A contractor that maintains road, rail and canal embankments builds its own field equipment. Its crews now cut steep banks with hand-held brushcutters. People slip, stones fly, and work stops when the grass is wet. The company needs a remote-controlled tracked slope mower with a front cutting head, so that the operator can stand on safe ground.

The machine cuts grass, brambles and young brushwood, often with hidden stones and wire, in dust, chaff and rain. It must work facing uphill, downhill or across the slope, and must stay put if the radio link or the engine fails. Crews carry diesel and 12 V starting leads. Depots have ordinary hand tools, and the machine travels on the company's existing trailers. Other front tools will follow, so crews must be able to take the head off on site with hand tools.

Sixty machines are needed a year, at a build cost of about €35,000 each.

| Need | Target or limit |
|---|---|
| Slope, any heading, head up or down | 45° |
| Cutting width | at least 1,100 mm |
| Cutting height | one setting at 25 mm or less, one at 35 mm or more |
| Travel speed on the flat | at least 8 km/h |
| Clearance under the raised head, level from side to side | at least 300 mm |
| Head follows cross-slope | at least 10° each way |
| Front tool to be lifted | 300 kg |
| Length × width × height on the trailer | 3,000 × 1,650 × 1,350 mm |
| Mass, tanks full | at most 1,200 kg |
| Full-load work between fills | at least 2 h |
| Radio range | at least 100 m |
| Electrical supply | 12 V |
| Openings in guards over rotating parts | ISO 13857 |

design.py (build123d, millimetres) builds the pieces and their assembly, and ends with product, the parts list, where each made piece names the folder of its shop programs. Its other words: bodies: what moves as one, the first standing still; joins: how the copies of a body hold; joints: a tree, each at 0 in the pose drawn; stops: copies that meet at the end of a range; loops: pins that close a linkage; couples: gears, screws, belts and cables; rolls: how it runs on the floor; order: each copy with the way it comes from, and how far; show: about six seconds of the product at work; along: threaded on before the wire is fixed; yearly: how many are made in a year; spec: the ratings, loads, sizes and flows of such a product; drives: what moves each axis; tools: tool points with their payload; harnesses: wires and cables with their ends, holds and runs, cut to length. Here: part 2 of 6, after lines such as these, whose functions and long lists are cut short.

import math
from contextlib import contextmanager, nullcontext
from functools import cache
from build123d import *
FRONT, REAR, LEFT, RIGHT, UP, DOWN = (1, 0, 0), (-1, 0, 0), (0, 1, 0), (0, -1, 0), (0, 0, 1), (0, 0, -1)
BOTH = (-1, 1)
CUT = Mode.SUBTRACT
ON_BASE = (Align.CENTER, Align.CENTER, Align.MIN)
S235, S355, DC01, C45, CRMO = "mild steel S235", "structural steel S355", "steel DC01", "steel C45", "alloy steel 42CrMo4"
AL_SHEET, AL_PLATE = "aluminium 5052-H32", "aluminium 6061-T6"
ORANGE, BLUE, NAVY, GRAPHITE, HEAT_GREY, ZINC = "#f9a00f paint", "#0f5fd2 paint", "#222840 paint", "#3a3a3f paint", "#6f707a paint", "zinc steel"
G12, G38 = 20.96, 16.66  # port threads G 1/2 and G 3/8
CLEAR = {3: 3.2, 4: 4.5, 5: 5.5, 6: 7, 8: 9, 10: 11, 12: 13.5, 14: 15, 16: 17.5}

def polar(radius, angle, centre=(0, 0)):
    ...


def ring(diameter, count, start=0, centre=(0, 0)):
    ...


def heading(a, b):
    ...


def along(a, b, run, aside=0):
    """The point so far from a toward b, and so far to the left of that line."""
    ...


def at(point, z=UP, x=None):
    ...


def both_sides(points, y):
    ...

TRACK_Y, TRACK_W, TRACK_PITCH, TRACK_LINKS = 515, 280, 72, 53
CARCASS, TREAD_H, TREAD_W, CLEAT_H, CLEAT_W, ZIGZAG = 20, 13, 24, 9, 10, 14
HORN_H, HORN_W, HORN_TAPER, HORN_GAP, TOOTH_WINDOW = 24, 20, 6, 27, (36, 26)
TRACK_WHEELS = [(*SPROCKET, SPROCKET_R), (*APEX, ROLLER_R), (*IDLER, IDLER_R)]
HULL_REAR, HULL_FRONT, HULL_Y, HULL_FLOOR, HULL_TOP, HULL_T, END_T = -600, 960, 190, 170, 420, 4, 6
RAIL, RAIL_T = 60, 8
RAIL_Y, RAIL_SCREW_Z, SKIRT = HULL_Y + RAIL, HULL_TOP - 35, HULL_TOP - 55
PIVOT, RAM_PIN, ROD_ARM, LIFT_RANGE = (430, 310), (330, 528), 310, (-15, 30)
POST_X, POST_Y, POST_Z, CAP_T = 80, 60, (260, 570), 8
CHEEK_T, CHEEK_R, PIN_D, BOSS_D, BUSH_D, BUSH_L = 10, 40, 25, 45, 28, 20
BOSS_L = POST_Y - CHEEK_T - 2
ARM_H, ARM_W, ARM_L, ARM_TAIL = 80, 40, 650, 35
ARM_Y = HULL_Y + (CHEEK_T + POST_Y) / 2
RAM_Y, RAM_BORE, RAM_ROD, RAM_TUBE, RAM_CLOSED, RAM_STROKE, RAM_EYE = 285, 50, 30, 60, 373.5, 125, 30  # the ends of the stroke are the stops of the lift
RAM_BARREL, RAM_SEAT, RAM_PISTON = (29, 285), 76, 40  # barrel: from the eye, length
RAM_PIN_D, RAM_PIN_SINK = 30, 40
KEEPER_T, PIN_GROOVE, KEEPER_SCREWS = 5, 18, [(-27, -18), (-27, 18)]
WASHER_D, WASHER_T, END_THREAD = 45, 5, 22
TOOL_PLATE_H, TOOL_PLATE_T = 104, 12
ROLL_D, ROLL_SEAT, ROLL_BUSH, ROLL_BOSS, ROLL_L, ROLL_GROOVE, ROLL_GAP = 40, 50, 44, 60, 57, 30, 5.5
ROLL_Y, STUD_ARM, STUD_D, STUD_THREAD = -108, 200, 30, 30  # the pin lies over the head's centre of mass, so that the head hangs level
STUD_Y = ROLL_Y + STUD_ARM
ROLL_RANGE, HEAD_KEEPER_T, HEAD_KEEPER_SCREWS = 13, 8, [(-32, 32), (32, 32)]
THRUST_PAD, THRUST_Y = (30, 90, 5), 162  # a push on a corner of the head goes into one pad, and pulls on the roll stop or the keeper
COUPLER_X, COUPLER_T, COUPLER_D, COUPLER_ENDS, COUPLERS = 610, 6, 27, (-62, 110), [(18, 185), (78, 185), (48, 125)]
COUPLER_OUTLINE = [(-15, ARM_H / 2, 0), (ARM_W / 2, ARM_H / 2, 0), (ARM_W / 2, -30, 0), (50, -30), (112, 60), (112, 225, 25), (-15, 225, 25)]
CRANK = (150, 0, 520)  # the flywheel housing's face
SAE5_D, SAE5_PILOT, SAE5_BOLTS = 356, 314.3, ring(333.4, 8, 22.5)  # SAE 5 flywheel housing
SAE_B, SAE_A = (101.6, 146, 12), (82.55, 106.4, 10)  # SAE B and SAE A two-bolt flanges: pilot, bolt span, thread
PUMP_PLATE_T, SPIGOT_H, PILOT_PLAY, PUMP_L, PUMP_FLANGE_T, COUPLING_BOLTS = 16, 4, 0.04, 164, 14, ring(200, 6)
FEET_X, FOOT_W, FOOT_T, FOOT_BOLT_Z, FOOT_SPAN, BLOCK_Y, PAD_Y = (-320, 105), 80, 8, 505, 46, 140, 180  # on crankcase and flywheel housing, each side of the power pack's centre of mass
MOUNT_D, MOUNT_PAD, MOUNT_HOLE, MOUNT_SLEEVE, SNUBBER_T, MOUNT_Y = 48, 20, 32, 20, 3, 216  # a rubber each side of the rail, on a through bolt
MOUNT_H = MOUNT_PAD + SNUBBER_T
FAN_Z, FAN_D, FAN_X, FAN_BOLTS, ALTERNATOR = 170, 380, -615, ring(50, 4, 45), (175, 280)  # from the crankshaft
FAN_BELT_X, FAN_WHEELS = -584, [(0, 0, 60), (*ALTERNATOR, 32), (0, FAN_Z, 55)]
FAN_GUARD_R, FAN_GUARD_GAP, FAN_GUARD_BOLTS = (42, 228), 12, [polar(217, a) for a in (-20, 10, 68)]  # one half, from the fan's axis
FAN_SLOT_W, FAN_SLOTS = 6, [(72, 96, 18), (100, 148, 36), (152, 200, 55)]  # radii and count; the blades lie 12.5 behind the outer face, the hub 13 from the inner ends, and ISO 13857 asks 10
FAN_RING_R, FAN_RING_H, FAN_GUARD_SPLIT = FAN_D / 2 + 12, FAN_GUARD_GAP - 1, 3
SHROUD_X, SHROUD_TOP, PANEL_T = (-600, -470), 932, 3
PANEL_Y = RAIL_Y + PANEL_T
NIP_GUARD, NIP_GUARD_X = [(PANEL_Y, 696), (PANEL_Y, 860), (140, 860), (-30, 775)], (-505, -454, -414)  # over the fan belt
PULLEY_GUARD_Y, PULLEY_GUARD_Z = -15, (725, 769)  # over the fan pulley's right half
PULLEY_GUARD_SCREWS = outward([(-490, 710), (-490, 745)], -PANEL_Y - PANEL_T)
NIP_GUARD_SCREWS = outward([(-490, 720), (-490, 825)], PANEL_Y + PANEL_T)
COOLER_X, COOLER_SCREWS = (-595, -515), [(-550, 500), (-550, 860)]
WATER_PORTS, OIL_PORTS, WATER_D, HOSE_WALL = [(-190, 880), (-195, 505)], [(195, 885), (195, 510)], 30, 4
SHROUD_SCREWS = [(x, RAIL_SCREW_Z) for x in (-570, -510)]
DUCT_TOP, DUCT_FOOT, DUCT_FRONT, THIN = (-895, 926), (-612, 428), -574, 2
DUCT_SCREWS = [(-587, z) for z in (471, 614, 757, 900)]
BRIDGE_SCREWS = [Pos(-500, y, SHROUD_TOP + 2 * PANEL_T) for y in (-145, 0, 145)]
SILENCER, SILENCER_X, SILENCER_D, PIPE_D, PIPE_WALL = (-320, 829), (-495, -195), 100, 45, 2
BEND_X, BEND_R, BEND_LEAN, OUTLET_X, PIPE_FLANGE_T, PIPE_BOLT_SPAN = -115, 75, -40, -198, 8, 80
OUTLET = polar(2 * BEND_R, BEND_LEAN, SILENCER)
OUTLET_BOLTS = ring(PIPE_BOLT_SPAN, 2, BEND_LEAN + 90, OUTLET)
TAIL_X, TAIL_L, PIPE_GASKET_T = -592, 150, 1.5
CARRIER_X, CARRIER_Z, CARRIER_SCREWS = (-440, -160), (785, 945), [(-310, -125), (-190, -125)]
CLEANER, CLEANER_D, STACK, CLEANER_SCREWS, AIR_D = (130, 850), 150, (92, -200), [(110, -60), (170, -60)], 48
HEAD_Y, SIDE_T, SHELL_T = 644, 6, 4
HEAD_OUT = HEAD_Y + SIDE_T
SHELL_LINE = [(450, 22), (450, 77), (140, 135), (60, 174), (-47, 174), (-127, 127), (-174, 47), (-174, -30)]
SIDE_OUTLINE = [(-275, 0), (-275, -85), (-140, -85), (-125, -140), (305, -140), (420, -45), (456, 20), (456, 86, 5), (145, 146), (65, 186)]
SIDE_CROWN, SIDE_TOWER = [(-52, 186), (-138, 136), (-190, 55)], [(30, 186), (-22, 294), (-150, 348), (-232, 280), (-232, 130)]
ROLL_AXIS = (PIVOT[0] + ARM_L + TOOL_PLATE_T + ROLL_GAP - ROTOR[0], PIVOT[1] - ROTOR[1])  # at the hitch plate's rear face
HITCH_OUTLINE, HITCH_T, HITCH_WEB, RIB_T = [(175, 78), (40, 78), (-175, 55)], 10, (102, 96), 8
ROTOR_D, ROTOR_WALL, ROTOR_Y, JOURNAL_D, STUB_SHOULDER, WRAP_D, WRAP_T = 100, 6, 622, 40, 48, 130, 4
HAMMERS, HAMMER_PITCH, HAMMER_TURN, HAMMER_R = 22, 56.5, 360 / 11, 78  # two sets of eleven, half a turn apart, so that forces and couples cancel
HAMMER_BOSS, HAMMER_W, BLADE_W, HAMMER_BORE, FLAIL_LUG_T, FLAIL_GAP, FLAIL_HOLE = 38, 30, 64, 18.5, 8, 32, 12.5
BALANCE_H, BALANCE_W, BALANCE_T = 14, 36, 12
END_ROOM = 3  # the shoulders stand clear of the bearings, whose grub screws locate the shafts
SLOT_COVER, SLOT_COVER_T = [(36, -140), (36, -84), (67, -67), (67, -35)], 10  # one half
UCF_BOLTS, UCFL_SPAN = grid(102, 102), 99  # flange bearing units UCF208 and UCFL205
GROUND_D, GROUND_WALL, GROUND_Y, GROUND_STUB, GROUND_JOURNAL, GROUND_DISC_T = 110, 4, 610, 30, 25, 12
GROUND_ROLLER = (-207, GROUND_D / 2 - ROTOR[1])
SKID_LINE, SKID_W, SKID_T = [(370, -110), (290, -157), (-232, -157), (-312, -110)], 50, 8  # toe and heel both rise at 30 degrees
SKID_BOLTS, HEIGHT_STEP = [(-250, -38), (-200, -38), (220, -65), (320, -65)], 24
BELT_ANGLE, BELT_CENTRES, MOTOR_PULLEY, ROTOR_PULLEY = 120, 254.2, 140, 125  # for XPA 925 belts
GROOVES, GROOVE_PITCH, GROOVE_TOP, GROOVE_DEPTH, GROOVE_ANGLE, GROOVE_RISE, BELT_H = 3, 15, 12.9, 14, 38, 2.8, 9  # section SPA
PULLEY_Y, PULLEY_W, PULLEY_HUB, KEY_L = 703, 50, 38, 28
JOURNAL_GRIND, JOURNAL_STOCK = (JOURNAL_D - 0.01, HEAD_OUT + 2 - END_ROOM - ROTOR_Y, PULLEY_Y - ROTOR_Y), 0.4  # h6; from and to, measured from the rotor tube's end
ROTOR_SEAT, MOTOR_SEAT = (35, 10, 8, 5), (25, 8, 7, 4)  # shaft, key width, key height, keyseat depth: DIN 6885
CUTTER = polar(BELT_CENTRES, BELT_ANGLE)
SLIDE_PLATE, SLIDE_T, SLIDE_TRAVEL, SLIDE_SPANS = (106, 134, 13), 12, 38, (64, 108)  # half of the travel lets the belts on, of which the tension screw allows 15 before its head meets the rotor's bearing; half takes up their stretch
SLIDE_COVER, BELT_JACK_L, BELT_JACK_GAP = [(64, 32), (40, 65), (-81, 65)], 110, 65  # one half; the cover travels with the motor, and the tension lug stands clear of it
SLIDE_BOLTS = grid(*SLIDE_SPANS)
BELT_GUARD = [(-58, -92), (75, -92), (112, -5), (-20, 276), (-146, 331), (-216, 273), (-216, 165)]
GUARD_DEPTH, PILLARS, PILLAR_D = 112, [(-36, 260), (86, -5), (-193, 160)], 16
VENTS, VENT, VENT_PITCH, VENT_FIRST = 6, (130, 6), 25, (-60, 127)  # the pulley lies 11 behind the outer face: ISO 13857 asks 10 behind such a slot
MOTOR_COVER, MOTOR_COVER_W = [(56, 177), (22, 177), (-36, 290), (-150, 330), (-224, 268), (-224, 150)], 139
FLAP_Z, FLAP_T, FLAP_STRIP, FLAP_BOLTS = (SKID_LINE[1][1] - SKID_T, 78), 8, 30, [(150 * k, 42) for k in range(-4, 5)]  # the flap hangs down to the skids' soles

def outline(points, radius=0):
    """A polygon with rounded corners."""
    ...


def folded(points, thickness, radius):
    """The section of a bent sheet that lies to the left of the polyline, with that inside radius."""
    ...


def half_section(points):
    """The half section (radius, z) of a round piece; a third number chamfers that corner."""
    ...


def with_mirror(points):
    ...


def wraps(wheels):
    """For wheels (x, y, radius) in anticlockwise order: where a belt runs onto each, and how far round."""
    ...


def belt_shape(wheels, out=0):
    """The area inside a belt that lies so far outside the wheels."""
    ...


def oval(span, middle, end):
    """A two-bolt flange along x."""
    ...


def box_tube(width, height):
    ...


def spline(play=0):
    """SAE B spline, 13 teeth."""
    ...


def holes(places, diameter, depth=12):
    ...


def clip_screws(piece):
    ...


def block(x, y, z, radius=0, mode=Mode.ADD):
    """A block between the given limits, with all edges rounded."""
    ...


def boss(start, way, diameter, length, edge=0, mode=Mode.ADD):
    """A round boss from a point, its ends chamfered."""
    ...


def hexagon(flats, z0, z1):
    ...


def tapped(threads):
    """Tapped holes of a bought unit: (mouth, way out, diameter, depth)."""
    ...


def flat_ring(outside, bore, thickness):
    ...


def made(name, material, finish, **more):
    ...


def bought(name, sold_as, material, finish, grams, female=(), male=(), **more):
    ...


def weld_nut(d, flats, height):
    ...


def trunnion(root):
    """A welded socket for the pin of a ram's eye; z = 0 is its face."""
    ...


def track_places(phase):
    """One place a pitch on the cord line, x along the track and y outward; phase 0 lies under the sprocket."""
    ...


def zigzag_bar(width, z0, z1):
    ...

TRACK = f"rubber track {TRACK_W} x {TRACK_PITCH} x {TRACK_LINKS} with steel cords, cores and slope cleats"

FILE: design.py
@bought("Rubber track", TRACK, "rubber NR", "black rubber", 44000)
def make_rubber_track():
    tread, flank_z = zigzag_bar(TREAD_W, 2, CARCASS / 2 + TREAD_H), HORN_GAP / 2 + HORN_W
    with BuildPart() as horns:
        with BuildSketch(Plane.XY.offset(HORN_GAP / 2), Plane.XY.offset(-HORN_GAP / 2 - HORN_W)):
            add(outline([(-14, -5), (-6, -CARCASS / 2 - HORN_H), (6, -CARCASS / 2 - HORN_H), (14, -5)]))
        extrude(amount=HORN_W)
        with BuildSketch(Plane.YZ):
            add(outline(with_mirror([(0, flank_z), (-CARCASS / 2, flank_z), (-CARCASS / 2 - HORN_H, flank_z - HORN_TAPER)])))
        extrude(amount=TRACK_PITCH / 2, both=True, mode=Mode.INTERSECT)
    with BuildPart() as track:
        with BuildSketch():
            add(belt_shape(TRACK_WHEELS, CARCASS))
            add(belt_shape(TRACK_WHEELS), mode=CUT)
        extrude(amount=TRACK_W / 2, both=True)
        with Locations(*track_places(0)):
            Box(TOOTH_WINDOW[0], 2 * CARCASS, TOOTH_WINDOW[1], mode=CUT)
        with Locations(*track_places(0.5)):
            add(tread, rotation=(-90, 0, 0))
            add(horns.part)
    return track.part


@bought("Track cleat", TRACK, "steel", "#9a9aa2 paint", 190)
def make_track_cleat():
    return zigzag_bar(CLEAT_W, CARCASS / 2 + TREAD_H, CARCASS / 2 + TREAD_H + CLEAT_H)


# ---------------------------------------------------------------- lift

@made("Lift arm", S355, BLUE)
def make_lift_arm():
    with BuildPart() as arm:
        extrude(box_tube(ARM_W, ARM_H), ARM_TAIL + ARM_L)
        holes([at((0, 0, ARM_TAIL + run), FRONT) for run in (0, ROD_ARM)], BOSS_D, ARM_W)
    return arm.part


@made("Lift cross tube", S355, BLUE)
def make_lift_cross_tube():
    with BuildPart() as tube:
        extrude(box_tube(ARM_W, ARM_H), ARM_Y - ARM_W / 2, both=True)
        holes([at((0, 0, -ROLL_Y), FRONT)], ROLL_SEAT, ARM_W)
        holes([at((0, 0, -STUD_Y), FRONT)], STUD_D, ARM_W)
    return tube.part


def welded_boss(outside, bore, length, stock=0):
    """Stock is what the lathe leaves in the bore."""
    with BuildPart() as sleeve:
        revolve(half_section(with_mirror([(outside / 2 - 0.1, length / 2, 1), (bore / 2 - stock, length / 2, 0.8 + stock)])))
    return sleeve.part


@made("Pivot boss", S355, BLUE)
def make_pivot_boss():
    return welded_boss(BOSS_D, BUSH_D, BOSS_L)


@bought("Pivot bush", f"wrapped composite bush {PIN_D} x {BUSH_D} x {BUSH_L}", "steel, bronze and PTFE", "bronze", 19)
def make_pivot_bush():
    return flat_ring(BUSH_D + 0.06, PIN_D + 0.06, BUSH_L)


@made("Pivot pin", CRMO, "chrome")
def make_pivot_pin():
    r = PIN_D / 2 - 0.02  # f7
    with BuildPart() as pin:  # z = 0 is the cheek's outer face
        revolve(half_section([(0, 0.5 - POST_Y - CHEEK_T), (r, 0.5 - POST_Y - CHEEK_T, 1), (r, -0.2), (PIN_GROOVE / 2, -0.2), (PIN_GROOVE / 2, KEEPER_T + 0.2), (r, KEEPER_T + 0.2), (r, 12, 1), (0, 12)]))
    return pin.part


@made("Pin keeper", S235, ZINC)
def make_pin_keeper():
    with BuildPart() as keeper:
        with BuildSketch():
            add(outline(with_mirror([(-PIN_GROOVE / 2 - 0.3, 31), (-40, 31)]), 4))
        extrude(amount=KEEPER_T)
        holes(KEEPER_SCREWS, CLEAR[8])
    return keeper.part


@made("Arm trunnion", S355, BLUE)
def make_arm_trunnion():
    return trunnion(ARM_Y - ARM_W / 2)


@made("Ram pin", CRMO, "chrome")
def make_ram_pin():
    r, bore = RAM_PIN_D / 2 - 0.02, CLEAR[10] / 2  # f7
    with BuildPart() as pin:  # a bolt through it clamps it to the floor of its socket
        revolve(half_section([(bore, -RAM_PIN_SINK), (r, -RAM_PIN_SINK, 1), (r, RAM_EYE + 1, 1), (bore, RAM_EYE + 1)]))
    return pin.part


@made("End washer", S235, ZINC)
def make_end_washer():
    return flat_ring(WASHER_D, CLEAR[10], WASHER_T)


@made("Tool plate", S355, BLUE)
def make_tool_plate():
    with BuildPart() as plate:
        with BuildSketch():
            RectangleRounded(2 * ARM_Y + ARM_W + 20, TOOL_PLATE_H, 10)
        extrude(amount=TOOL_PLATE_T)
        holes([(ROLL_Y, 0)], ROLL_SEAT)
        holes([(STUD_Y, 0)], STUD_D)
    return plate.part


@made("Thrust pad", S355, BLUE)
def make_thrust_pad():
    with BuildPart() as pad:
        with BuildSketch():
            RectangleRounded(*THRUST_PAD[:2], 5)
        extrude(amount=THRUST_PAD[2])
    return pad.part


HITCH_TAIL = -ROLL_GAP - TOOL_PLATE_T - ARM_W  # pin and stop are welded through the tool plate and the cross tube


@made("Roll pin", S355, BLUE)
def make_roll_pin():
    r, near, far = ROLL_D / 2 - 0.02, ROLL_L - 2.3, ROLL_L - 1.7 + HEAD_KEEPER_T
    with BuildPart() as pin:  # z = 0 is the hitch plate's rear face; the tip and the groove's rear flank are cones that find the bushes
        revolve(half_section([(0, HITCH_TAIL), (ROLL_SEAT / 2 - 0.1, HITCH_TAIL, 1), (ROLL_SEAT / 2 - 0.1, -2.3), (r, -2.3), (r, near - 8), (ROLL_GROOVE / 2, near),
                              (ROLL_GROOVE / 2, far), (r, far), (r, far + 4), (r - 7, far + 16), (0, far + 16)]))
    return pin.part


@made("Roll stop", S355, BLUE)
def make_roll_stop():
    r, tip = STUD_D / 2 - 0.1, HITCH_T + 0.5
    with BuildPart() as stud:  # z = 0 is the hitch plate's rear face
        revolve(half_section([(0, HITCH_TAIL), (r, HITCH_TAIL, 1), (r, tip, 1.5), (0, tip)]))
        holes([(0, 0, tip)], 16, STUD_THREAD)
    return stud.part


@made("Stop washer", S355, ZINC)
def make_stop_washer():
    return flat_ring(STUD_D + 26, CLEAR[16], HEAD_KEEPER_T)


@made("Coupler bracket", S355, BLUE)
def make_coupler_bracket():
    with BuildPart() as bracket:
        with BuildSketch():
            add(outline(COUPLER_OUTLINE, 10))
        extrude(amount=COUPLER_T)
        holes(COUPLERS, COUPLER_D + 1)
    return bracket.part


@bought("Quick coupling", "flat-face quick coupling pair ISO 16028 size 12, bulkhead type with hose tails, 350 bar", "steel", ZINC, 720, male=[((0, 0, 0), DOWN, COUPLER_D, 22)])
def make_quick_coupling():
    rear, front = COUPLER_ENDS
    with BuildPart() as coupling:
        revolve(half_section([(0, rear), (13, rear, 1), (13, -26), (10, -26), (10, -22), (COUPLER_D / 2, -22), (COUPLER_D / 2, 12), (18.5, 12, 1), (18.5, 46, 2), (12, 46), (12, 72), (15, 72, 1), (15, front, 1), (0, front)]))
        hexagon(36, 0, 10)
        hexagon(32, 54, 68)
        Hole(3.8)
    return coupling.part


@bought("Bulkhead nut", "bulkhead lock nut M27 x 2", "steel", ZINC, 40, [((0, 0, 9), UP, COUPLER_D, 9)])
def make_bulkhead_nut():
    return weld_nut(COUPLER_D, 36, 9)


RAM = f"hydraulic cylinder {RAM_BORE}/{RAM_ROD} x {RAM_STROKE}, eyes with greased spherical bearings for {RAM_PIN_D} mm pins, 180 bar"
RAM_PORTS = [((x, 0, RAM_TUBE / 2 + 10), UP, G38, 12) for x in (55, 241)]


def ram_eye(x, way):
    boss((x, -RAM_EYE / 2, 0), LEFT, RAM_PIN_D + 26, RAM_EYE)
    boss((x, 0, 0), UP, 7, RAM_PIN_D / 2 + 23, 1)  # grease nipple
    block(sorted((x, x + way * 30)), (-RAM_EYE / 2, RAM_EYE / 2), (-20, 20))
    holes([at((x, 0, 0), LEFT)], RAM_PIN_D + 0.04, RAM_EYE)


@bought("Lift cylinder", RAM, "steel", "#8d9099 paint", 3400, RAM_PORTS)
def make_lift_cylinder():
    with BuildPart() as barrel:
        boss((RAM_BARREL[0], 0, 0), FRONT, RAM_TUBE, RAM_BARREL[1], 2)
        ram_eye(0, 1)
        for mouth, *_ in RAM_PORTS:
            boss(mouth, DOWN, 25, 20)
            boss(mouth, DOWN, 6, 20, mode=CUT)
        tapped(RAM_PORTS)
        boss((RAM_SEAT, 0, 0), REAR, RAM_BORE - 6, 25, mode=CUT)
        boss((RAM_SEAT, 0, 0), FRONT, RAM_BORE, RAM_STROKE + RAM_PISTON, mode=CUT)
        boss((RAM_SEAT, 0, 0), FRONT, RAM_ROD + 0.1, RAM_CLOSED, mode=CUT)
    return barrel.part


@bought("Lift cylinder rod", RAM, "steel, hard chromed", "chrome", 2430)
def make_lift_cylinder_rod():
    with BuildPart() as rod:
        boss((RAM_SEAT, 0, 0), FRONT, RAM_BORE - 0.1, RAM_PISTON)
        boss((RAM_SEAT, 0, 0), FRONT, RAM_ROD, RAM_CLOSED - RAM_SEAT - 30)
        ram_eye(RAM_CLOSED, -1)
    return rod.part


# ---------------------------------------------------------------- flail head: housing

@made("Head shell", S355, ORANGE)
def make_head_shell():
    with BuildPart() as shell:
        with BuildSketch(Plane.XZ):
            add(folded(SHELL_LINE, SHELL_T, 2 * SHELL_T))
        extrude(amount=HEAD_Y, both=True)
        holes([at((SHELL_LINE[0][0], *p), FRONT) for p in FLAP_BOLTS], CLEAR[8])
    return shell.part


def head_side_sketch(crown):
    with BuildSketch() as shape:
        add(outline(SIDE_OUTLINE + crown, 12))
        with Locations((0, -100)):
            SlotCenterToCenter(200, STUB_SHOULDER + 4, rotation=90, mode=CUT)  # the rotor goes in from below
        with Locations(*UCF_BOLTS, *SKID_BOLTS, *[(x, z - HEIGHT_STEP) for x, z in SKID_BOLTS]):
            Circle(CLEAR[12] / 2, mode=CUT)
    return shape.sketch


@made("Head left side", S355, ORANGE)
def make_head_left_side():
    with BuildPart() as plate:
        extrude(head_side_sketch(SIDE_CROWN), SIDE_T)
    return plate.part


@made("Head drive side", S355, ORANGE)
def make_head_drive_side():
    with BuildPart() as plate:
        with BuildSketch():
            add(head_side_sketch(SIDE_TOWER))
            with Locations(Pos(CUTTER) * Rot(0, 0, BELT_ANGLE)):
                SlotCenterToCenter(SLIDE_TRAVEL, SAE_A[0] + 1, mode=CUT)
                with Locations(*SLIDE_BOLTS):
                    SlotCenterToCenter(SLIDE_TRAVEL, CLEAR[10], mode=CUT)
        extrude(amount=SIDE_T)
    return plate.part


@made("Slot cover", S355, ORANGE)
def make_slot_cover():
    with BuildPart() as cover:  # shuts the rotor's way in from the inside, and takes the bearing's two lower bolts
        with BuildSketch():
            add(outline(SLOT_COVER + [(-x, z) for x, z in SLOT_COVER[::-1]], 6))
        extrude(amount=SLOT_COVER_T)
        holes([p for p in UCF_BOLTS if p[1] < 0], 12)
    return cover.part


@made("Hitch rib", S355, ORANGE)
def make_hitch_rib():
    x, z = ROLL_AXIS[0] + HITCH_T, ROLL_AXIS[1]
    toe = along(SHELL_LINE[3], SHELL_LINE[2], 50)
    with BuildPart() as rib:
        with BuildSketch():
            add(outline([(x, z + 46), (x, z - 50), *SHELL_LINE[6:2:-1], toe, (toe[0] + 6, toe[1] + 12), (64, 190, 10), (-55, 190, 10)]))
        extrude(amount=RIB_T)
    return rib.part


@made("Hitch gusset", S355, ORANGE)
def make_hitch_gusset():
    x, z = ROLL_AXIS[0] + HITCH_T, ROLL_AXIS[1]
    toe = along(SHELL_LINE[5], SHELL_LINE[4], 45)
    with BuildPart() as gusset:
        with BuildSketch():
            add(outline([(x, z + 46), (x, z - 50), *SHELL_LINE[6:4:-1], toe, (toe[0] - 6, toe[1] + 10)]))
        extrude(amount=RIB_T)
    return gusset.part


@made("Hitch plate", S355, ORANGE)
def make_hitch_plate():
    with BuildPart() as plate:
        with BuildSketch():
            add(outline(with_mirror(HITCH_OUTLINE), 10))
            with Locations((ROLL_Y, 0)):
                Circle(ROLL_BOSS / 2, mode=CUT)
                SlotArc(Edge.make_circle(STUD_ARM, start_angle=-ROLL_RANGE, end_angle=ROLL_RANGE), STUD_D + 1.5, mode=CUT)
        extrude(amount=HITCH_T)
    return plate.part


@made("Hitch web", S355, ORANGE)
def make_hitch_web():
    with BuildPart() as web:
        with BuildSketch():
            Rectangle(*HITCH_WEB)
            Circle(ROLL_BOSS / 2, mode=CUT)
        extrude(amount=HITCH_T)
        holes(HEAD_KEEPER_SCREWS, 10)
    return web.part


@made("Roll boss", S355, ORANGE)
def make_roll_boss():
    return welded_boss(ROLL_BOSS, ROLL_BUSH, ROLL_L)


@bought("Roll bush", f"wrapped composite bush {ROLL_D} x {ROLL_BUSH} x {BUSH_L}", "steel, bronze and PTFE", "bronze", 40)
def make_roll_bush():
    return flat_ring(ROLL_BUSH + 0.06, ROLL_D + 0.06, BUSH_L)


@made("Head keeper", S355, ZINC)
def make_head_keeper():
    with BuildPart() as keeper:  # drops into the roll pin's groove
        with BuildSketch():
            add(outline([(-47, 47), (-47, 0), (-29, -20), (29, -20), (47, 0), (47, 47)], 6))
            with Locations((0, -20)):
                SlotCenterToCenter(40, ROLL_GROOVE + 1, rotation=90, mode=CUT)
        extrude(amount=HEAD_KEEPER_T)
        holes(HEAD_KEEPER_SCREWS, CLEAR[10])
    return keeper.part


@made("Motor cover", S235, ORANGE)
def make_motor_cover():
    a, b = MOTOR_COVER[1:3]
    normal = polar(1, heading(a, b) - 90)
    with BuildPart() as cover:
        with BuildSketch():
            add(folded(MOTOR_COVER, PANEL_T, PANEL_T))
        extrude(amount=MOTOR_COVER_W)
        holes([at((*along(a, b, run), z), (*normal, 0)) for run, z in ((36, 85), (66, 115))], 12)
    return cover.part


@made("Guard pillar", S235, ORANGE)
def make_guard_pillar():
    with BuildPart() as pillar:
        Cylinder(PILLAR_D / 2, GUARD_DEPTH, align=ON_BASE)
        holes([(0, 0, GUARD_DEPTH)], 8, 18)
    return pillar.part


@made("Belt guard face", DC01, ORANGE)
def make_belt_guard_face():
    with BuildPart() as face:
        with BuildSketch():
            add(outline(BELT_GUARD, 2 * THIN))
            with Locations(*[polar(k * VENT_PITCH, BELT_ANGLE, VENT_FIRST) for k in range(VENTS)]):
                SlotOverall(*VENT, rotation=BELT_ANGLE - 90, mode=CUT)
        extrude(amount=THIN)
        holes(PILLARS, CLEAR[8])
    return face.part


def guard_rim(corners):
    """Half of the guard's rim, from the middle of one side to the middle of another."""
    middle = lambda a, b: along(a, b, math.dist(a, b) / 2)
    with BuildPart() as rim:
        with BuildSketch():
            add(folded([middle(*corners[:2]), *corners[1:-1], middle(*corners[-2:])], THIN, THIN))
        extrude(amount=GUARD_DEPTH - 1)
    return rim.part


@made("Belt guard front rim", DC01, ORANGE)
def make_belt_guard_front_rim():
    return guard_rim(BELT_GUARD[:5])


@made("Belt guard rear rim", DC01, ORANGE)
def make_belt_guard_rear_rim():
    return guard_rim(BELT_GUARD[3:] + BELT_GUARD[:2])


@made("Front flap", "rubber NR", "black rubber")
def make_front_flap():
    with BuildPart() as flap:
        with BuildSketch():
            with Locations((0, sum(FLAP_Z) / 2)):
                RectangleRounded(2 * HEAD_Y - 2, FLAP_Z[1] - FLAP_Z[0], 4)
        extrude(amount=FLAP_T)
        holes(FLAP_BOLTS, CLEAR[8])
    return flap.part


@made("Flap strip", S235, GRAPHITE)
def make_flap_strip():
    with BuildPart() as strip:
        with BuildSketch():
            with Locations((0, FLAP_BOLTS[0][1])):
                RectangleRounded(2 * HEAD_Y - 20, FLAP_STRIP, 4)
        extrude(amount=PANEL_T)
        holes(FLAP_BOLTS, CLEAR[8])
    return strip.part


@made("Skid web", S355, ORANGE)
def make_skid_web():
    toe, *sole, heel = SKID_LINE
    with BuildPart() as web:  # carries the ground roller, so that both set the cutting height together
        with BuildSketch():
            add(outline([(*heel, 0), *[(*p, 2.5 * SKID_T) for p in sole[::-1]], (*toe, 0), (toe[0], -40), (170, -40), (120, -100), (-112, -100), (-160, -14), (-280, -14)], 12))
        extrude(amount=SIDE_T)
        holes([GROUND_ROLLER], GROUND_STUB + 6)
        holes(SKID_BOLTS + ring(UCFL_SPAN, 2, 0, GROUND_ROLLER), CLEAR[12])
    return web.part


@made("Skid runner", S355, ORANGE)
def make_skid_runner():
    with BuildPart() as runner:
        with BuildSketch():
            add(folded(SKID_LINE, SKID_T, 2.5 * SKID_T))
        extrude(amount=SKID_W)
    return runner.part


# ---------------------------------------------------------------- flail head: rotor and ground roller

def round_tube(diameter, wall, length):
    with BuildPart() as tube:
        Cylinder(diameter / 2, length)
        Hole(diameter / 2 - wall)
    return tube.part


def keyseat(seat, z):
    """A keyseat on the +x side of a shaft along z."""
    shaft, width, _, depth = seat
    with BuildSketch() as slot:
        SlotOverall(KEY_L, width, rotation=90)
    extrude(Plane((shaft / 2 - depth, 0, z), LEFT, FRONT) * slot.sketch, depth, mode=CUT)


@made("Rotor tube", S355, GRAPHITE)
def make_rotor_tube():
    return round_tube(ROTOR_D, ROTOR_WALL, 2 * ROTOR_Y)  # cold drawn; the plugs of the stubs are turned to suit its bore


def rotor_stub(driven, stock=0):
    """z is measured from the rotor tube's end; stock is what the lathe leaves on the journal's radius."""
    ground, shoulder, pulley = JOURNAL_GRIND
    plug, journal, seat, tip = ROTOR_D / 2 - ROTOR_WALL - 0.05, ground / 2 + stock, ROTOR_SEAT[0] / 2 - 0.02, pulley + PULLEY_HUB - 1
    end = [(journal, pulley, 0.5 + stock), (seat, pulley), (seat, tip, 1), (0, tip)] if driven else [(journal, pulley, 1 + stock), (0, pulley)]
    with BuildPart() as stub:
        revolve(half_section([(0, -30), (plug, -30, 2), (plug, 0), (STUB_SHOULDER / 2, 0), (STUB_SHOULDER / 2, shoulder, 1), (journal, shoulder), *end]))
        if driven:
            keyseat(ROTOR_SEAT, pulley + PULLEY_HUB / 2)
            holes([(0, 0, tip)], 10, END_THREAD)
    return stub.part


@made("Rotor drive stub", S355, GRAPHITE)
def make_rotor_drive_stub():
    return rotor_stub(True)


@made("Rotor end stub", S355, GRAPHITE)
def make_rotor_end_stub():
    return rotor_stub(False)


@made("Wrap disc", S355, GRAPHITE)
def make_wrap_disc():
    return flat_ring(WRAP_D, STUB_SHOULDER + 0.4, WRAP_T)  # keeps wire and grass off the bearing


@made("Balance weight", S355, GRAPHITE)
def make_balance_weight():
    with BuildPart() as weight:  # two at each end cancel as drawn; on the balancing machine they are moved toward the light side, and welded
        with BuildSketch():
            add(outline(with_mirror([(ROTOR_D / 2 + BALANCE_H, BALANCE_W / 2, 4), (0, BALANCE_W / 2)])))
            Circle(ROTOR_D / 2 + 0.05, mode=CUT)
        extrude(amount=BALANCE_T)
    return weight.part


@made("Flail lug", S355, GRAPHITE)
def make_flail_lug():
    with BuildPart() as lug:
        with BuildSketch():
            add(outline(with_mirror([(18, 18, 16), (-45, 27)])))
            with Locations((-HAMMER_R, 0)):
                Circle(ROTOR_D / 2 + 0.05, mode=CUT)
        extrude(amount=FLAIL_LUG_T)
        Hole(FLAIL_HOLE / 2)
    return lug.part


@made("Hammer", CRMO, "black paint")
def make_hammer():
    back = -HAMMER_BOSS / 2
    with BuildPart() as hammer:  # x points away from the rotor, the edge leads toward +y
        with BuildSketch():
            Circle(HAMMER_BOSS / 2)
            add(outline([(0, back), (54, back), (54, -2), (0, 13)]))
        extrude(amount=HAMMER_W / 2, both=True)
        with BuildSketch():
            add(outline([(48, back, 3), (61, back, 3), (75, 23), (74, 23.5), (50, 0, 4)]))
        extrude(amount=BLADE_W / 2, both=True)
        Hole(HAMMER_BORE / 2)
    return hammer.part


@made("Hammer bush", CRMO, "blackened steel")
def make_hammer_bush():
    with BuildPart() as bush:
        revolve(half_section(with_mirror([(HAMMER_BORE / 2 - 0.25, FLAIL_GAP / 2, 0.5), (FLAIL_HOLE / 2, FLAIL_GAP / 2)])))
    return bush.part


UCF, UCFL = "four-bolt flange bearing, size 208, 40 mm shaft, single-lip seals with flingers, 3750 rpm", "two-bolt flange bearing, size 205, 25 mm shaft, triple-lip seals"
UCF_T, UCFL_T = 16, 14
UCF_RING, UCFL_RING = (JOURNAL_D, 51.8, 2, 51.2, 8), (GROUND_JOURNAL, 33.7, 1.7, 35.8, 6)  # bore, outside, from, to, grub screws


@bought("Rotor bearing housing", UCF, "cast iron", "green paint", 1620)
def make_rotor_bearing_housing():
    with BuildPart() as housing:  # with the insert's outer ring
        with BuildSketch():
            RectangleRounded(130, 130, 14)
        extrude(amount=UCF_T)
        with Locations((0, 0, UCF_T)):
            Cone(49.5, 46, 20, align=ON_BASE)
        boss((0, 0, 27), RIGHT, 7, 57, 1)  # grease nipple
        Hole(25.95)
        holes(UCF_BOLTS, 16, UCF_T)
    return housing.part


def grub_threads(bore, outside, z0, z1, grub):
    return [((*polar(outside / 2, a), z1 - bore / 5), (*polar(1, a), 0), grub, (outside - bore) / 2) for a in (0, 120)]


def insert_ring(bore, outside, z0, z1, grub):
    with BuildPart() as inner:
        revolve(half_section([(bore / 2, z0), (outside / 2, z0, 0.6), (outside / 2, z1, 0.6), (bore / 2, z1)]))
        holes([at(mouth, way) for mouth, way, *_ in grub_threads(bore, outside, z0, z1, grub)], grub)
    return inner.part


@bought("Rotor bearing inner ring", UCF, "bearing steel 100Cr6", "bright steel", 279, grub_threads(*UCF_RING))
def make_rotor_bearing_inner_ring():
    return insert_ring(*UCF_RING)


@bought("Roller bearing housing", UCFL, "cast iron", "green paint", 520)
def make_roller_bearing_housing():
    with BuildPart() as housing:  # with the insert's outer ring
        extrude(oval(UCFL_SPAN, 68, 31), UCFL_T)
        with Locations((0, 0, UCFL_T)):
            Cone(33, 31, 13, align=ON_BASE)
        boss((0, 0, 21), LEFT, 7, 41, 1)  # grease nipple
        Hole(16.9)
        holes(ring(UCFL_SPAN, 2), 16, UCFL_T)
    return housing.part


@bought("Roller bearing inner ring", UCFL, "bearing steel 100Cr6", "bright steel", 90, grub_threads(*UCFL_RING))
def make_roller_bearing_inner_ring():
    return insert_ring(*UCFL_RING)


@made("Ground roller tube", S355, GRAPHITE)
def make_ground_roller_tube():
    return round_tube(GROUND_D, GROUND_WALL, 2 * GROUND_Y)


@made("Ground roller disc", S355, GRAPHITE)
def make_ground_roller_disc():
    return flat_ring(GROUND_D - GROUND_WALL, GROUND_STUB + 0.2, GROUND_DISC_T)  # lies on the tube's end, centred by the welding jig


@made("Ground roller stub", S355, GRAPHITE)
def make_ground_roller_stub():
    shoulder = HEAD_OUT + SIDE_T + 1.7 - END_ROOM - GROUND_Y
    with BuildPart() as stub:  # z is measured from the tube's end
        revolve(half_section([(0, -10), (GROUND_STUB / 2, -10, 1), (GROUND_STUB / 2, shoulder), (GROUND_JOURNAL / 2, shoulder), (GROUND_JOURNAL / 2, shoulder + 36, 1), (0, shoulder + 36)]))
    return stub.part


# ---------------------------------------------------------------- flail head: belt drive

@made("Motor slide plate", S355, ZINC)
def make_motor_slide_plate():
    threads = SLIDE_BOLTS + ring(SAE_A[1], 2, 90)
    with BuildPart() as plate:  # x points away from the rotor
        with BuildSketch():
            RectangleRounded(*SLIDE_PLATE)
        extrude(amount=SLIDE_T)
        Hole(SAE_A[0] / 2)  # SAE A pilot
        holes(threads, SAE_A[2])
    return plate.part


@made("Slide cover", DC01, ZINC)
def make_slide_cover():
    with BuildPart() as cover:  # shuts the slots of the drive side toward the pulley while the belts are tight, but for 3.5 at the bolt slots' outer ends
        with BuildSketch():
            add(outline(with_mirror(SLIDE_COVER), 12))
            Circle(SAE_A[0] / 2 + 0.5, mode=CUT)
        extrude(amount=THIN)
        holes(SLIDE_BOLTS, CLEAR[10])
    return cover.part


CUTTER_MOTOR = "hydraulic gear motor 21 cc, 55 L/min, 290 bar, SAE A, with outrigger bearing and cross-port relief valves at 290 bar, without anti-cavitation valve"
CUTTER_PORTS = [((-22, -14, -125), DOWN, G12, 14), ((26, -14, -125), DOWN, G12, 14), ((0, 22, -125), DOWN, G38, 12)]
CUTTER_NOSE = PULLEY_Y - HEAD_Y + SLIDE_T


@bought("Cutter motor", CUTTER_MOTOR, "cast iron", "black paint", 8200, CUTTER_PORTS)
def make_cutter_motor():
    with BuildPart() as motor:
        extrude(Rot(0, 0, 90) * oval(SAE_A[1], 96, 26), -PUMP_FLANGE_T)
        block((-54, 54), (-42, 42), (-125, -8), 8)
        boss((0, 0, -4), UP, SAE_A[0] - 0.06, CUTTER_NOSE, 2)
        boss((0, 0, -60), UP, 32.1, 150, mode=CUT)
        holes(ring(SAE_A[1], 2, 90), CLEAR[10], PUMP_FLANGE_T)
        tapped(CUTTER_PORTS)
    return motor.part


CUTTER_END = [((0, 0, CUTTER_NOSE + PULLEY_HUB - 1), UP, 10, 22)]


@bought("Cutter motor shaft", CUTTER_MOTOR, "steel", "bright steel", 900, CUTTER_END)
def make_cutter_motor_shaft():
    with BuildPart() as shaft:
        boss((0, 0, -59.9), UP, 32, 59.9 + CUTTER_NOSE)
        boss((0, 0, 0), UP, MOTOR_SEAT[0] - 0.03, CUTTER_NOSE + PULLEY_HUB - 1, 1)
        keyseat(MOTOR_SEAT, CUTTER_NOSE + PULLEY_HUB / 2)
        tapped(CUTTER_END)
    return shaft.part


GROOVES_Z = [PULLEY_W / 2 + GROOVE_PITCH * (k - (GROOVES - 1) / 2) for k in range(GROOVES)]
GROOVE_SLOPE = math.tan(math.radians(GROOVE_ANGLE / 2))


def keyway_top(seat):
    return seat[0] / 2 + seat[2] - seat[3] + 0.3


def pulley(datum, seat):
    rim, top = datum / 2 + GROOVE_RISE, GROOVE_TOP / 2
    foot = top - GROOVE_DEPTH * GROOVE_SLOPE
    grooves = [p for z in GROOVES_Z for p in ((rim, z - top), (rim - GROOVE_DEPTH, z - foot), (rim - GROOVE_DEPTH, z + foot), (rim, z + top))]
    with BuildPart() as wheel:
        revolve(half_section([(seat[0] / 2, 0, 0.5), (rim, 0, 0.5), *grooves, (rim, PULLEY_W, 0.5), (rim - 26, PULLEY_W, 1), (rim - 26, PULLEY_HUB), (seat[0] / 2, PULLEY_HUB)]))
        Box(keyway_top(seat), seat[1], PULLEY_HUB, align=(Align.MIN, Align.CENTER, Align.MIN), mode=CUT)
    return wheel.part


@made("Motor pulley", C45, "blackened steel")
def make_motor_pulley():
    return pulley(MOTOR_PULLEY, MOTOR_SEAT)


@made("Rotor pulley", C45, "blackened steel")
def make_rotor_pulley():
    return pulley(ROTOR_PULLEY, ROTOR_SEAT)


def parallel_key(seat):
    shaft, width, height, depth = seat
    with BuildPart() as key:
        with BuildSketch(Plane.YZ.offset(shaft / 2 - depth)):
            SlotOverall(KEY_L - 0.2, width - 0.02, rotation=90)
        extrude(amount=height)
    return key.part


@bought("Motor key", f"parallel key DIN 6885 A 8 x 7 x {KEY_L}", "steel C45", "bright steel", 11)
def make_motor_key():
    return parallel_key(MOTOR_SEAT)


@bought("Rotor key", f"parallel key DIN 6885 A 10 x 8 x {KEY_L}", "steel C45", "bright steel", 16)
def make_rotor_key():
    return parallel_key(ROTOR_SEAT)


@bought("Wedge belt", "cogged wedge V-belt XPA 925", "rubber", "black rubber", 95, flexible=True)
def make_wedge_belt():
    wheels = [(0, 0, ROTOR_PULLEY / 2 + GROOVE_RISE), (BELT_CENTRES, 0, MOTOR_PULLEY / 2 + GROOVE_RISE)]
    section = [(0, GROOVE_TOP / 2), (-BELT_H, GROOVE_TOP / 2 - BELT_H * GROOVE_SLOPE)]
    run = math.sqrt(BELT_CENTRES ** 2 - (wheels[1][2] - wheels[0][2]) ** 2)
    with BuildPart() as belt:
        for (x, _, r), (start, turn) in zip(wheels, wraps(wheels)):
            face = half_section(with_mirror([(r + u, z) for u, z in section]))
            revolve(Pos(x, 0) * Rot(0, 0, start) * face, Axis((x, 0, 0), UP), turn)
            extrude(Pos(x, 0) * Rot(0, 0, start + turn) * face, run, dir=polar(1, start + turn + 90))
    return belt.part


# ---------------------------------------------------------------- engine and pumps, from the flywheel housing's face

DIESEL = "three-cylinder water-cooled diesel engine 1.6 L, 27.5 kW at 3000 rpm, SAE 5, slope sump, electronic governor on CAN, glow plugs with timer relay, 12 V starter and 55 A alternator"
ENGINE_THREADS = ([((0, *p), FRONT, 10, 22) for p in SAE5_BOLTS] + [(tuple(p.position - CRANK), LEFT, 6, 12) for p in clip_screws("Engine block")]
                  + [((x - CRANK[0] + i * FOOT_SPAN / 2, s * PAD_Y, FOOT_BOLT_Z - CRANK[2]), (0, s, 0), 10, 20) for x in FEET_X for i in BOTH for s in BOTH])
MANIFOLD_THREADS = ([((OUTLET_X - PIPE_GASKET_T - CRANK[0], y, z - CRANK[2]), FRONT, 8, 14) for y, z in OUTLET_BOLTS]
                    + [((x - CRANK[0], y, CARRIER_Z[1] - PANEL_T - CRANK[2]), UP, 8, 16) for x, y in CARRIER_SCREWS])
FUEL_PORTS = [((x, 170, z), LEFT, G38, 12) for x, z in ((-385, 135), (-415, 175))]
WATER_STUBS = [(-550, -75, 360), (-538, -130, 170)]
AIR_STUB, ENGINE_SOCKET, STARTER_STUD, EARTH_STUD = (-125, 134, 330), (-250, 128, 262), (-150, 214, 160), (-130, 190, 75)


def deutsch_socket(mouth, out, row, pins):
    """A sealed DT receptacle with its pocket and pins."""
    width, seat = 6.5 + 2.25 * pins, Plane(origin=mouth, x_dir=row, z_dir=out)
    add(seat * Solid.make_box(width + 5, 21, 20, Plane((-width / 2 - 2.5, -10.5, -20))))
    add(seat * Solid.make_box(width + 1, 17, 15, Plane((-width / 2 - 0.5, -8.5, -15))), mode=CUT)
    add([seat * Solid.make_cylinder(0.8, 14, Plane((4.5 * (k // 2 - (pins - 1) // 2 / 2), 4.5 * (k % 2 - 0.5), -15))) for k in range(pins)])

@bought("Engine block", DIESEL, "cast iron", "#26272b paint", 104000, ENGINE_THREADS + FUEL_PORTS)
def make_engine_block():
    with BuildPart() as engine:
        boss((-110, 0, 0), FRONT, SAE5_D, 110, 2)  # flywheel housing
        block((-520, -105), (-BLOCK_Y, BLOCK_Y), (-70, 110), 10)  # crankcase
        block((-515, -112), (-95, 95), (100, 296), 10)  # cylinders
        block((-510, -120), (-102, 102), (286, 375), 6)  # head
        block((-490, -150), (-120, 120), (-225, -50), 20)  # deep sump
        block((-555, -510), (-105, 170), (-68, 225), 14)  # timing case
        block((-575, -505), (-48, 48), (335, 385), 10)  # thermostat
        boss((-540, 0, 380), UP, 34, 40)
        boss((-540, 0, 418), UP, 50, 16, 3)  # coolant filler with pressure cap, higher than the cooler
        boss((-570, 0, FAN_Z), FRONT, 70, 22, 3)  # water pump
        block((-525, -360), (88, 170), (112, 200), 8)  # injection pump
        block((-430, -150), (95, 166), (300, 360), 12)  # inlet manifold
        block((-330, -266), (90, 146), (240, 284), 4)  # control unit for governor, glow relay and sensors, fed and fused from the starter's stud
        for x in (-445, -315, -185):
            block((x - 8, x + 8), (-104, -90), (108, 288), 3)  # ribs
        with Locations(*[(x - CRANK[0], 0, FOOT_BOLT_Z - CRANK[2]) for x in FEET_X]):
            Box(FOOT_W, 2 * PAD_Y, 56)  # mounting pads
        for stub in WATER_STUBS:
            boss(stub, LEFT, WATER_D, 32, 1)
        boss(AIR_STUB, REAR, AIR_D, 32, 1)
        boss(EARTH_STUD, RIGHT, 20, 55)
        boss(EARTH_STUD, LEFT, 8, STUD_H)
        deutsch_socket(ENGINE_SOCKET, FRONT, LEFT, 6)
        boss((0, 0, 0), REAR, SAE5_PILOT, 80, mode=CUT)
        boss((0, 0, 0), REAR, 50.1, 600, mode=CUT)
        boss((-580, 0, FAN_Z), FRONT, 20.1, 50, mode=CUT)
        tapped(ENGINE_THREADS + FUEL_PORTS)
    return engine.part


@bought("Rocker cover", DIESEL, "aluminium", "#73767f paint", 2500)
def make_rocker_cover():
    with BuildPart() as cover:
        block((-500, -130), (-85, 85), (375, 452))
        fillet(cover.edges() - cover.edges().group_by(Axis.Z)[0], 22)
        boss((-430, 25, 446), UP, 46, 24, 3)  # oil filler
        for x in (-360, -280, -200):
            boss((x, 0, 448), UP, 18, 12, 2)
    return cover.part


@bought("Exhaust manifold", DIESEL, "cast iron", "#4a4543 paint", 5000, MANIFOLD_THREADS)
def make_exhaust_manifold():
    outlet = (OUTLET_X - PIPE_GASKET_T - CRANK[0], OUTLET[0], OUTLET[1] - CRANK[2])
    with BuildPart() as manifold:
        block((-480, -150), (-165, -110), (298, 355), 16)
        for x in (-445, -315, -185):
            block((x - 26, x + 26), (-130, -102), (306, 348))
        for mouth, *_ in MANIFOLD_THREADS[2:]:
            boss(mouth, DOWN, 24, 80)
        block((outlet[0] - 76, outlet[0] - 18), (outlet[1] - 28, -125), (outlet[2] - 28, 340), 22)
        boss(outlet, REAR, 54, 40)
        extrude(at(outlet, REAR, (0, *polar(1, BEND_LEAN + 90))) * oval(PIPE_BOLT_SPAN, 66, 24), 14)
        boss(outlet, REAR, PIPE_D - 2 * PIPE_WALL, 50, mode=CUT)
        tapped(MANIFOLD_THREADS)
    return manifold.part


@bought("Starter", DIESEL, "steel", "#55575e paint", 4500)
def make_starter():
    with BuildPart() as starter:
        boss((-290, 150, 158), FRONT, 84, 170, 5)
        block((-135, -120), (95, 150), (125, 190))
        boss(STARTER_STUD, RIGHT, 22, 30)
        boss(STARTER_STUD, LEFT, 8, STUD_H)
    return starter.part


@bought("Alternator", DIESEL, "aluminium", "aluminium", 3500)
def make_alternator():
    with BuildPart() as alternator:
        boss((-568, *ALTERNATOR), FRONT, 108, 120, 10)
        block((-505, -470), (102, 140), (295, 312))
        boss((-580, *ALTERNATOR), FRONT, 15.1, 60, mode=CUT)
    return alternator.part


@bought("Engine filter", DIESEL, "steel", "white paint", 450)
def make_engine_filter():
    with BuildPart() as cartridge:  # spin-on, for oil and for fuel
        Cylinder(38, 85, align=ON_BASE)
        fillet(cartridge.edges().sort_by(Axis.Z)[-1], 10)
    return cartridge.part


FLYWHEEL_X, COUPLING_T = -35, 12
FLYWHEEL_THREADS = [((FLYWHEEL_X, *p), FRONT, 8, 18) for p in COUPLING_BOLTS]
FAN_THREADS = [((FAN_X, y, FAN_Z + z), REAR, 6, 14) for y, z in FAN_BOLTS]


def fan_wheel(wheel):
    boss((FAN_BELT_X - 12, *wheel[:2]), FRONT, 2 * wheel[2], 24)
    for x in (-12, 9):
        boss((FAN_BELT_X + x, *wheel[:2]), FRONT, 2 * wheel[2] + 8, 3)


@bought("Crankshaft", DIESEL, "steel", "blackened steel", 30000, FLYWHEEL_THREADS)
def make_crankshaft():
    with BuildPart() as crank:  # with flywheel and pulley
        boss((FLYWHEEL_X, 0, 0), REAR, 290, 44.9, 2)
        boss((FLYWHEEL_X, 0, 0), REAR, 50, FLYWHEEL_X - FAN_BELT_X)
        fan_wheel(FAN_WHEELS[0])
        tapped(FLYWHEEL_THREADS)
    return crank.part


@bought("Fan pulley", DIESEL, "steel", "blackened steel", 900, FAN_THREADS)
def make_fan_pulley():
    with BuildPart() as wheel:
        fan_wheel(FAN_WHEELS[2])
        boss((FAN_X, 0, FAN_Z), FRONT, 68, 20)
        boss((FAN_X - 6, 0, FAN_Z), FRONT, 20, 90)
        tapped(FAN_THREADS)
    return wheel.part


@bought("Alternator pulley", DIESEL, "steel", ZINC, 500)
def make_alternator_pulley():
    with BuildPart() as wheel:
        fan_wheel(FAN_WHEELS[1])
        boss((FAN_BELT_X, *ALTERNATOR), FRONT, 15, 63)
    return wheel.part


@bought("Fan belt", "ribbed belt 5PK", "rubber", "black rubber", 90, flexible=True)
def make_fan_belt():
    with BuildPart() as belt:
        with BuildSketch(Plane.YZ):
            add(belt_shape(FAN_WHEELS, 4))
            add(belt_shape(FAN_WHEELS), mode=CUT)
        extrude(amount=8.8, both=True)
    return belt.part


@bought("Cooling fan", f"engine suction fan {FAN_D} mm, 8 blades", "PA6-GF30", "black plastic", 1600)
def make_cooling_fan():
    with BuildPart() as fan:
        Cylinder(62, 42, align=ON_BASE)
        with PolarLocations((FAN_D / 2 + 50) / 2, 8):
            with Locations(Pos(0, 0, 22) * Rot(26, 0, 0)):
                Box(FAN_D / 2 - 56, 76, 4)
        boss((0, 0, 6), UP, 84, 40, mode=CUT)
        Hole(10.1)
        holes(FAN_BOLTS, CLEAR[6])
    return fan.part


FAN_GUARD_SEATS = [at((SHROUD_X[1], s * y, CRANK[2] + FAN_Z + z), FRONT) for s in BOTH for y, z in FAN_GUARD_BOLTS]


@made("Fan guard", DC01, "black paint")
def make_fan_guard():
    with BuildPart() as guard:  # one of two halves, which part to let the fan belt through
        with BuildSketch():
            Circle(FAN_GUARD_R[1])
            Circle(FAN_GUARD_R[0], mode=CUT)
            split(bisect_by=Plane.YZ.offset(FAN_GUARD_SPLIT / 2))
            for r0, r1, count in FAN_SLOTS:
                edge = math.degrees(math.acos((FAN_GUARD_SPLIT / 2 + FAN_SLOT_W) / r0))
                with PolarLocations((r0 + r1) / 2, count, -edge, 2 * edge, endpoint=True):
                    SlotOverall(r1 - r0, FAN_SLOT_W, mode=CUT)
        extrude(amount=THIN)
        holes(FAN_GUARD_BOLTS, CLEAR[6])
    return guard.part


@made("Fan belt guard", S235, "black paint")
def make_fan_belt_guard():
    ear, rear, front = NIP_GUARD_X
    with BuildPart() as guard:
        with BuildSketch(Plane.YZ.offset(rear)):
            add(folded(NIP_GUARD[::-1], PANEL_T, 4))
        extrude(amount=front - rear)
        block((ear, rear), (PANEL_Y, PANEL_Y + PANEL_T), (NIP_GUARD[0][1], 845))
        holes(NIP_GUARD_SCREWS, CLEAR[6])
    return guard.part


@made("Fan pulley guard", S235, "black paint")
def make_fan_pulley_guard():
    (ear, rear, front), (lip, top), side, foot = NIP_GUARD_X, PULLEY_GUARD_Z, -PANEL_Y - PANEL_T, NIP_GUARD[0][1]
    with BuildPart() as guard:
        with BuildSketch(Plane.XZ.offset(-PULLEY_GUARD_Y)):
            add(folded([(front, lip), (front, top), (rear, top)], PANEL_T, PANEL_T))
        extrude(amount=HULL_Y + PULLEY_GUARD_Y)
        with BuildSketch(Plane.YZ.offset(rear)):
            add(folded([(-HULL_Y, top), (side, top), (side, foot)], PANEL_T, PANEL_T))
        extrude(amount=front - rear - 3 * PANEL_T)
        block((ear, rear), (side, -PANEL_Y), (foot, top - 4 * PANEL_T))
        holes(PULLEY_GUARD_SCREWS, CLEAR[6])
    return guard.part


@made("Fan ring", S235, ZINC)
def make_fan_ring():
    return flat_ring(2 * (FAN_RING_R + THIN), 2 * FAN_RING_R, FAN_RING_H)  # shuts the rim between shroud and guard


@bought("Fan guard spacer", f"steel spacer sleeve 6.4 x 12 x {FAN_GUARD_GAP}", "steel", ZINC, 6)
def make_fan_guard_spacer():
    return flat_ring(12, 6.4, FAN_GUARD_GAP)


@made("Engine foot", S235, NAVY)
def make_engine_foot():
    rise, reach = FOOT_BOLT_Z - HULL_TOP - MOUNT_H, MOUNT_Y - PAD_Y
    with BuildPart() as foot:  # the origin is on top of the rubber mount, +y points outward
        with BuildSketch(Plane.YZ):
            add(folded([(-reach, rise + 20), (-reach, 0), (26, 0)], FOOT_T, 1.5 * FOOT_T))
        extrude(amount=FOOT_W / 2, both=True)
        holes([at((i * FOOT_SPAN / 2, -reach, rise), LEFT) for i in BOTH], CLEAR[10])
        holes([(0, 0)], CLEAR[12])
    return foot.part


MOUNT = f"oil-proof fail-safe centre-bonded engine mount {MOUNT_D} mm, 2800 N, for an M12 through bolt"


@bought("Engine mount plate", f"snubbing washer {MOUNT_D + 2} x 13 x {SNUBBER_T} for a centre-bonded mount", "steel", ZINC, 43)
def make_engine_mount_plate():
    return flat_ring(MOUNT_D + 2, 13, SNUBBER_T)


@bought("Engine mount rubber", MOUNT, "rubber CR", "black rubber", 45)
def make_engine_mount_rubber():
    with BuildPart() as rubber:  # z = 0 is the rail's top
        Cylinder(MOUNT_D / 2, MOUNT_PAD, align=ON_BASE)
        boss((0, 0, 0), DOWN, MOUNT_HOLE, RAIL_T)
        Hole(MOUNT_SLEEVE / 2)
    return rubber.part


@bought("Engine mount sleeve", MOUNT, "steel", ZINC, 68)
def make_engine_mount_sleeve():
    return flat_ring(MOUNT_SLEEVE, 13, 2 * MOUNT_PAD + RAIL_T)


@bought("Rebound rubber", f"rebound ring {MOUNT_D} mm for a centre-bonded mount", "rubber CR", "black rubber", 40)
def make_rebound_rubber():
    return flat_ring(MOUNT_D, MOUNT_SLEEVE, MOUNT_PAD)


@bought("Flywheel coupling", "flexible flywheel coupling, 160 N m, 13-tooth spline", "steel and polyamide", "black plastic", 1400)
def make_flywheel_coupling():
    with BuildPart() as coupling:
        Cylinder(112, COUPLING_T, align=ON_BASE)
        Cylinder(32, 38, align=ON_BASE)
        extrude(spline(0.08), 38, mode=CUT)
        holes(COUPLING_BOLTS, CLEAR[8])
    return coupling.part


@made("Pump plate", AL_PLATE, "aluminium")
def make_pump_plate():
    with BuildPart() as plate:
        Cylinder(SAE5_D / 2, PUMP_PLATE_T, align=ON_BASE)
        Cylinder(SAE5_PILOT / 2 - PILOT_PLAY, 2 * SPIGOT_H)  # SAE 5 pilot
        Hole(SAE_B[0] / 2)  # SAE B pilot
        holes(SAE5_BOLTS, CLEAR[10], PUMP_PLATE_T)
        holes(ring(SAE_B[1], 2), SAE_B[2], PUMP_PLATE_T)
    return plate.part


PUMP = "closed-circuit variable piston pump {} cc, 320 bar, SAE B, 12 V proportional control, charge pump with filter head, wet through drive SAE {}"
TRAVEL_PUMP, CUTTER_PUMP = PUMP.format(23, "B"), PUMP.format(20, "A")
CASE_PORT, FLUSH_PORT = ((0, 56, 44), LEFT, G12, 14), ((0, -56, 44), RIGHT, G12, 14)  # the lift's return oil flushes the three cases, and takes their heat to the cooler
FILTER_HEAD = ((54, 20, 58), FRONT, 20, 12)
PUMP_PORTS = [((0, 68, z), LEFT, G12, 14) for z in (92, 134)]
CHARGE_PORT, PUMP_SOCKET, PAD_T = ((-52, -34, 110), REAR, G38, 12), (112, -36, 110), 16


def pump_threads(pad):
    return PUMP_PORTS + [CHARGE_PORT, FILTER_HEAD] + [((*p, PUMP_L), UP, pad[2], PAD_T) for p in ring(pad[1], 2)]


def pump_flange(flange):
    pilot, span, bolt = flange
    extrude(oval(span, pilot + 16, 28), PUMP_FLANGE_T)
    boss((0, 0, 2), DOWN, pilot - 0.06, 8, 1)
    holes(ring(span, 2), CLEAR[bolt], PUMP_FLANGE_T)


def pump_bore(length):
    boss((0, 0, -10), UP, 34.1, length, mode=CUT)
    boss((0, 0, 14.95), UP, 46.1, 14.1, mode=CUT)


def piston_pump(pad, *ports):
    """z runs along the shaft from the flange, y up, x to the left."""
    with BuildPart() as pump:
        block((-48, 48), (-56, 56), (4, 84), 14)  # swashplate housing
        block((-52, 52), (-62, 68), (70, PUMP_L - 8), 6)  # port block
        block((48, 96), (-56, -16), (84, 136), 4)  # control valve
        boss((74, -36, 78), UP, 34, 64, 3)  # its two coils
        boss(FILTER_HEAD[0], REAR, 46, 20)
        deutsch_socket(PUMP_SOCKET, FRONT, UP, 3)
        pump_flange(SAE_B)
        extrude(Pos(0, 0, PUMP_L) * oval(pad[1], pad[0] + 16, 28), -PAD_T)
        boss((0, 0, PUMP_L), DOWN, pad[0], 7, mode=CUT)
        pump_bore(2 * PUMP_L)
        tapped([*pump_threads(pad), *ports])
    return pump.part


def pump_shaft(length, through):
    with BuildPart() as shaft:
        extrude(spline(), -41)
        boss((0, 0, -5), UP, 34, length)
        boss((0, 0, 15), UP, 46, 14)  # its locating bearing
        if through:
            extrude(Pos(0, 0, PUMP_L) * spline(0.08), -43, mode=CUT)
    return shaft.part


@bought("Travel pump", TRAVEL_PUMP, "cast iron and aluminium", "#6c6e75 paint", 10500, pump_threads(SAE_B) + [FLUSH_PORT])
def make_travel_pump():
    return piston_pump(SAE_B, FLUSH_PORT)


@bought("Travel pump shaft", TRAVEL_PUMP, "steel", "bright steel", 1500)
def make_travel_pump_shaft():
    return pump_shaft(PUMP_L - 3, True)


@bought("Cutter pump", CUTTER_PUMP, "cast iron and aluminium", "#6c6e75 paint", 10500, pump_threads(SAE_A) + [CASE_PORT])
def make_cutter_pump():
    return piston_pump(SAE_A, CASE_PORT)


@bought("Cutter pump shaft", CUTTER_PUMP, "steel", "bright steel", 1500)
def make_cutter_pump_shaft():
    return pump_shaft(PUMP_L - 3, True)


@bought("Charge filter", "spin-on charge pressure filter 10 micron, 35 bar, 20 L/min", "steel", "white paint", 220, male=[((0, 0, 0), DOWN, 20, 10)])
def make_charge_filter():
    with BuildPart() as cartridge:
        Cylinder(26, 70, align=ON_BASE)
        fillet(cartridge.edges().sort_by(Axis.Z)[-1], 8)
        boss((0, 0, 0), DOWN, 20, 10)
    return cartridge.part


GEAR_PUMP = "hydraulic gear pump 5 cc, 15 L/min, 200 bar, SAE A"
GEAR_PORTS = [((42, 0, 54), FRONT, G12, 14), ((-42, 0, 54), REAR, G38, 12)]


@bought("Gear pump", GEAR_PUMP, "aluminium", "aluminium", 2100, GEAR_PORTS)
def make_gear_pump():
    with BuildPart() as pump:
        block((-42, 42), (-58, 42), (4, 80), 7)
        pump_flange(SAE_A)
        pump_bore(60)
        tapped(GEAR_PORTS)
    return pump.part


@bought("Gear pump shaft", GEAR_PUMP, "steel", "bright steel", 450)
def make_gear_pump_shaft():
    return pump_shaft(54.9, False)


# ---------------------------------------------------------------- cooling and intake

def plan_channel(x_front, x_rear, y, z):
    """A wall across the machine whose two sides are folded back."""
    extrude(Plane.XY.offset(z[0]) * folded([(x_rear, -y), (x_front, -y), (x_front, y), (x_rear, y)], PANEL_T, PANEL_T), z[1] - z[0])


@made("Fan shroud", S235, ZINC)
def make_fan_shroud():
    with BuildPart() as shroud:
        plan_channel(SHROUD_X[1], SHROUD_X[0], PANEL_Y, (SKIRT, SHROUD_TOP))
        block((SHROUD_X[1] - 20, SHROUD_X[1]), (-PANEL_Y, PANEL_Y), (SKIRT, HULL_TOP), mode=CUT)
        with BuildSketch(Plane.YZ.offset(SHROUD_X[1])):
            with Locations((0, CRANK[2] + FAN_Z)):
                Circle(FAN_RING_R)
            with Locations(*WATER_PORTS, *OIL_PORTS):
                Circle(24)
        extrude(amount=-PANEL_T, mode=CUT)
        holes(both_sides(SHROUD_SCREWS + COOLER_SCREWS, PANEL_Y), CLEAR[8])
        holes(both_sides(DUCT_SCREWS, PANEL_Y) + FAN_GUARD_SEATS + NIP_GUARD_SCREWS + PULLEY_GUARD_SCREWS, CLEAR[6])
    return shroud.part


@made("Shroud top", S235, ZINC)
def make_shroud_top():
    with BuildPart() as top:
        with BuildSketch(Plane.XY.offset(SHROUD_TOP)):
            add(outline(with_mirror([(SHROUD_X[0], PANEL_Y, 1), (SHROUD_X[1], PANEL_Y, 2 * PANEL_T)])))
        extrude(amount=PANEL_T)
        holes(BRIDGE_SCREWS, CLEAR[6])
    return top.part


@made("Shroud floor", S235, ZINC)
def make_shroud_floor():
    with BuildPart() as floor:  # so that the fan draws through the cooler, and not from the hull
        with BuildSketch(Plane.XY.offset(HULL_TOP + 4)):
            add(outline(with_mirror([(SHROUD_X[0], RAIL_Y, 1), (SHROUD_X[1] - PANEL_T, RAIL_Y, 2 * PANEL_T)])))
        extrude(amount=PANEL_T)
    return floor.part


COOLER_PORTS = [((COOLER_X[1] + 36, *p), FRONT, G12, 14) for p in OIL_PORTS]
COOLER_THREADS = [((x, s * RAIL_Y, z), (0, s, 0), 8, 16) for x, z in COOLER_SCREWS for s in BOTH] + COOLER_PORTS
